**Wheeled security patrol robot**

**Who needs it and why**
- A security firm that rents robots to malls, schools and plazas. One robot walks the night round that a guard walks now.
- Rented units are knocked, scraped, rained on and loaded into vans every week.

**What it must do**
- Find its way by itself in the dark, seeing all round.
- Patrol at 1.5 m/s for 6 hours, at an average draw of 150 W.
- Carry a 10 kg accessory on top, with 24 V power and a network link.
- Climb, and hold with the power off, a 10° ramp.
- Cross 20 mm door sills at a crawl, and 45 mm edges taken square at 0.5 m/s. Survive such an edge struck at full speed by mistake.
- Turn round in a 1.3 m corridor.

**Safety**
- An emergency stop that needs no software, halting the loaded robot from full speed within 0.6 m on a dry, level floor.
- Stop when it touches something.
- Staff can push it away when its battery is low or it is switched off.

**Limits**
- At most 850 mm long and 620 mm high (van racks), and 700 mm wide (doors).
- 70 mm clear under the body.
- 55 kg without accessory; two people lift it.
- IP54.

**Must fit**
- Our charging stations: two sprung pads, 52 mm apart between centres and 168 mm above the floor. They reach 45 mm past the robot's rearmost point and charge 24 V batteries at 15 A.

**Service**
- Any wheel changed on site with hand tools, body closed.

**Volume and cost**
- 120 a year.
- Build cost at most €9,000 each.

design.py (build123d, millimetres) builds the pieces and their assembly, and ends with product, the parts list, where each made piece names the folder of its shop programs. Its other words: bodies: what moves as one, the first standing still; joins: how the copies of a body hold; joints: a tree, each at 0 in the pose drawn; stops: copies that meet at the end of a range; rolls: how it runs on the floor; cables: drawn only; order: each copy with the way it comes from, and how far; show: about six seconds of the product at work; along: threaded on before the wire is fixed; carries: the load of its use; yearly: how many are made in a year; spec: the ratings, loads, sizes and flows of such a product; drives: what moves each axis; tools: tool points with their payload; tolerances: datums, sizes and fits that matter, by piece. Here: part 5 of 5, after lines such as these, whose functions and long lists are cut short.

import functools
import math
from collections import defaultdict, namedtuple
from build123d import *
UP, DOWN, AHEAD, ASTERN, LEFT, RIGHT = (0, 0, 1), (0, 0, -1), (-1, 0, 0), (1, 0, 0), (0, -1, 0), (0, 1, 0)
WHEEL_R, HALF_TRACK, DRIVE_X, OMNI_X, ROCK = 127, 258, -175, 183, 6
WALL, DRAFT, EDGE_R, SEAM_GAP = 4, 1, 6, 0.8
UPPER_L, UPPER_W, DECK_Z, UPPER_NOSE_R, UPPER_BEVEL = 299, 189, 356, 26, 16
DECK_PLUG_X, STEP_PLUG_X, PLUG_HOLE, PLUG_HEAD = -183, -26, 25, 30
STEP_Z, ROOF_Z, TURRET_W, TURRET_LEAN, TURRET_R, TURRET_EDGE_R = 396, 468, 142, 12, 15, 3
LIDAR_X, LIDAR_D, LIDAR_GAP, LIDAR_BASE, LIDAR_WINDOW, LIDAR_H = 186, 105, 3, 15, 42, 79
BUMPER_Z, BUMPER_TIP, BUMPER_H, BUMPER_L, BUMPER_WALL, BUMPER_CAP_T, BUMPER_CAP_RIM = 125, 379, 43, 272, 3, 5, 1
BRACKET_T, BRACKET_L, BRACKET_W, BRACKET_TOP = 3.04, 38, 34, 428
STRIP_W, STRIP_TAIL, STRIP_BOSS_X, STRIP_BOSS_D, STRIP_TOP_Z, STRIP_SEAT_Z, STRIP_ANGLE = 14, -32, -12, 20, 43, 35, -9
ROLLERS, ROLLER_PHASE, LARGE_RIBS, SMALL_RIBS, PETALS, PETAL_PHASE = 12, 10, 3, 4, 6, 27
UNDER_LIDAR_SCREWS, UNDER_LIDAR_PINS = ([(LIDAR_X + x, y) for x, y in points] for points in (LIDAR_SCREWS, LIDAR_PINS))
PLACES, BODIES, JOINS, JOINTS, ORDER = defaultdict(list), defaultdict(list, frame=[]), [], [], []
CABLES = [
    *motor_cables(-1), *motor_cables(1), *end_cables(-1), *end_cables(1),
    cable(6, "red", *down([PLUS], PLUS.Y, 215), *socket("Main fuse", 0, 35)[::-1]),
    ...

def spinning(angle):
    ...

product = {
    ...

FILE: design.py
    # With payload each wheel needs 8.7 N m up 10 degrees, 10 to stop from 1.5 m/s in 0.5 m, and 20 at a 50 mm step; its brake gives 12.
    # A step over 30 mm is taken square, at 0.5 m/s or more: at a crawl the tyres cannot pull the omni wheels up. The rear beam takes up 54 mm under one wheel.
    "drives": [
        {"joint": "left wheel", "by": ["Stator-1", "Rotor-1"], "rated": 10, "peak": 25, "speed": 677, "brake": True},  # 1.5 m/s
        {"joint": "right wheel", "by": ["Stator-2", "Rotor-2"], "rated": 10, "peak": 25, "speed": 677, "brake": True},
        {"joint": "lidar scan", "by": ["Lidar base-1", "Lidar head-1"], "rated": 0.02, "peak": 0.05, "speed": 3600},
        {"joint": "left fan", "by": ["Fan frame-1", "Fan rotor-1"], "rated": 0.001, "peak": 0.002, "speed": 36000},
        {"joint": "right fan", "by": ["Fan frame-2", "Fan rotor-2"], "rated": 0.001, "peak": 0.002, "speed": 36000},
    ],
    "tools": [{"on": "Deck plate-1", "at": [DECK_PLUG_X, 0, DECK_Z], "payload_kg": 10}],
    "carries": [{"on": ["Deck plate-1"], "newtons": 100}],
    "rolls": {"along": AHEAD, "wheels": [["left wheel", "Tyre-1"], ["right wheel", "Tyre-2"], *(
        [name, *(f"{size} roller-{first + k}" for size in ("Large", "Small") for k in range(ROLLERS))] for name, first in (("left omni", 1), ("right omni", 1 + ROLLERS)))]},
    # Both pin holes are reamed through the bushes of one jig.
    "tolerances": {"Lidar saddle": {"features": [{"at": [x, y, ROOF_Z - WALL - BRACKET_T / 2], "position": 0.06} for x, y in UNDER_LIDAR_PINS]}},
    "cables": CABLES,
    "order": ORDER,
    "show": [
        {"move": {"roll": 700, **spinning(1440)}, "seconds": 2.5},
        {"move": {"left wheel": 180, "right wheel": -180, **spinning(2160)}, "seconds": 1.5},
        {"move": {"roll": 0, **spinning(3600)}, "seconds": 2.5},
    ],
    "spec": {"size": [2 * (BUMPER_TIP + BUMPER_CAP_RIM), 2 * (HALF_TRACK + STRIP_TOP_Z), ROOF_Z + LIDAR_GAP + LIDAR_H], "grams": 55000,
             "volts": 24, "watts": 150, "ip": 54, "run_hours": 6,
             "loads": [{"on": "Handle-1", "newtons": 300, "way": UP}]},  # carried by two handles
}
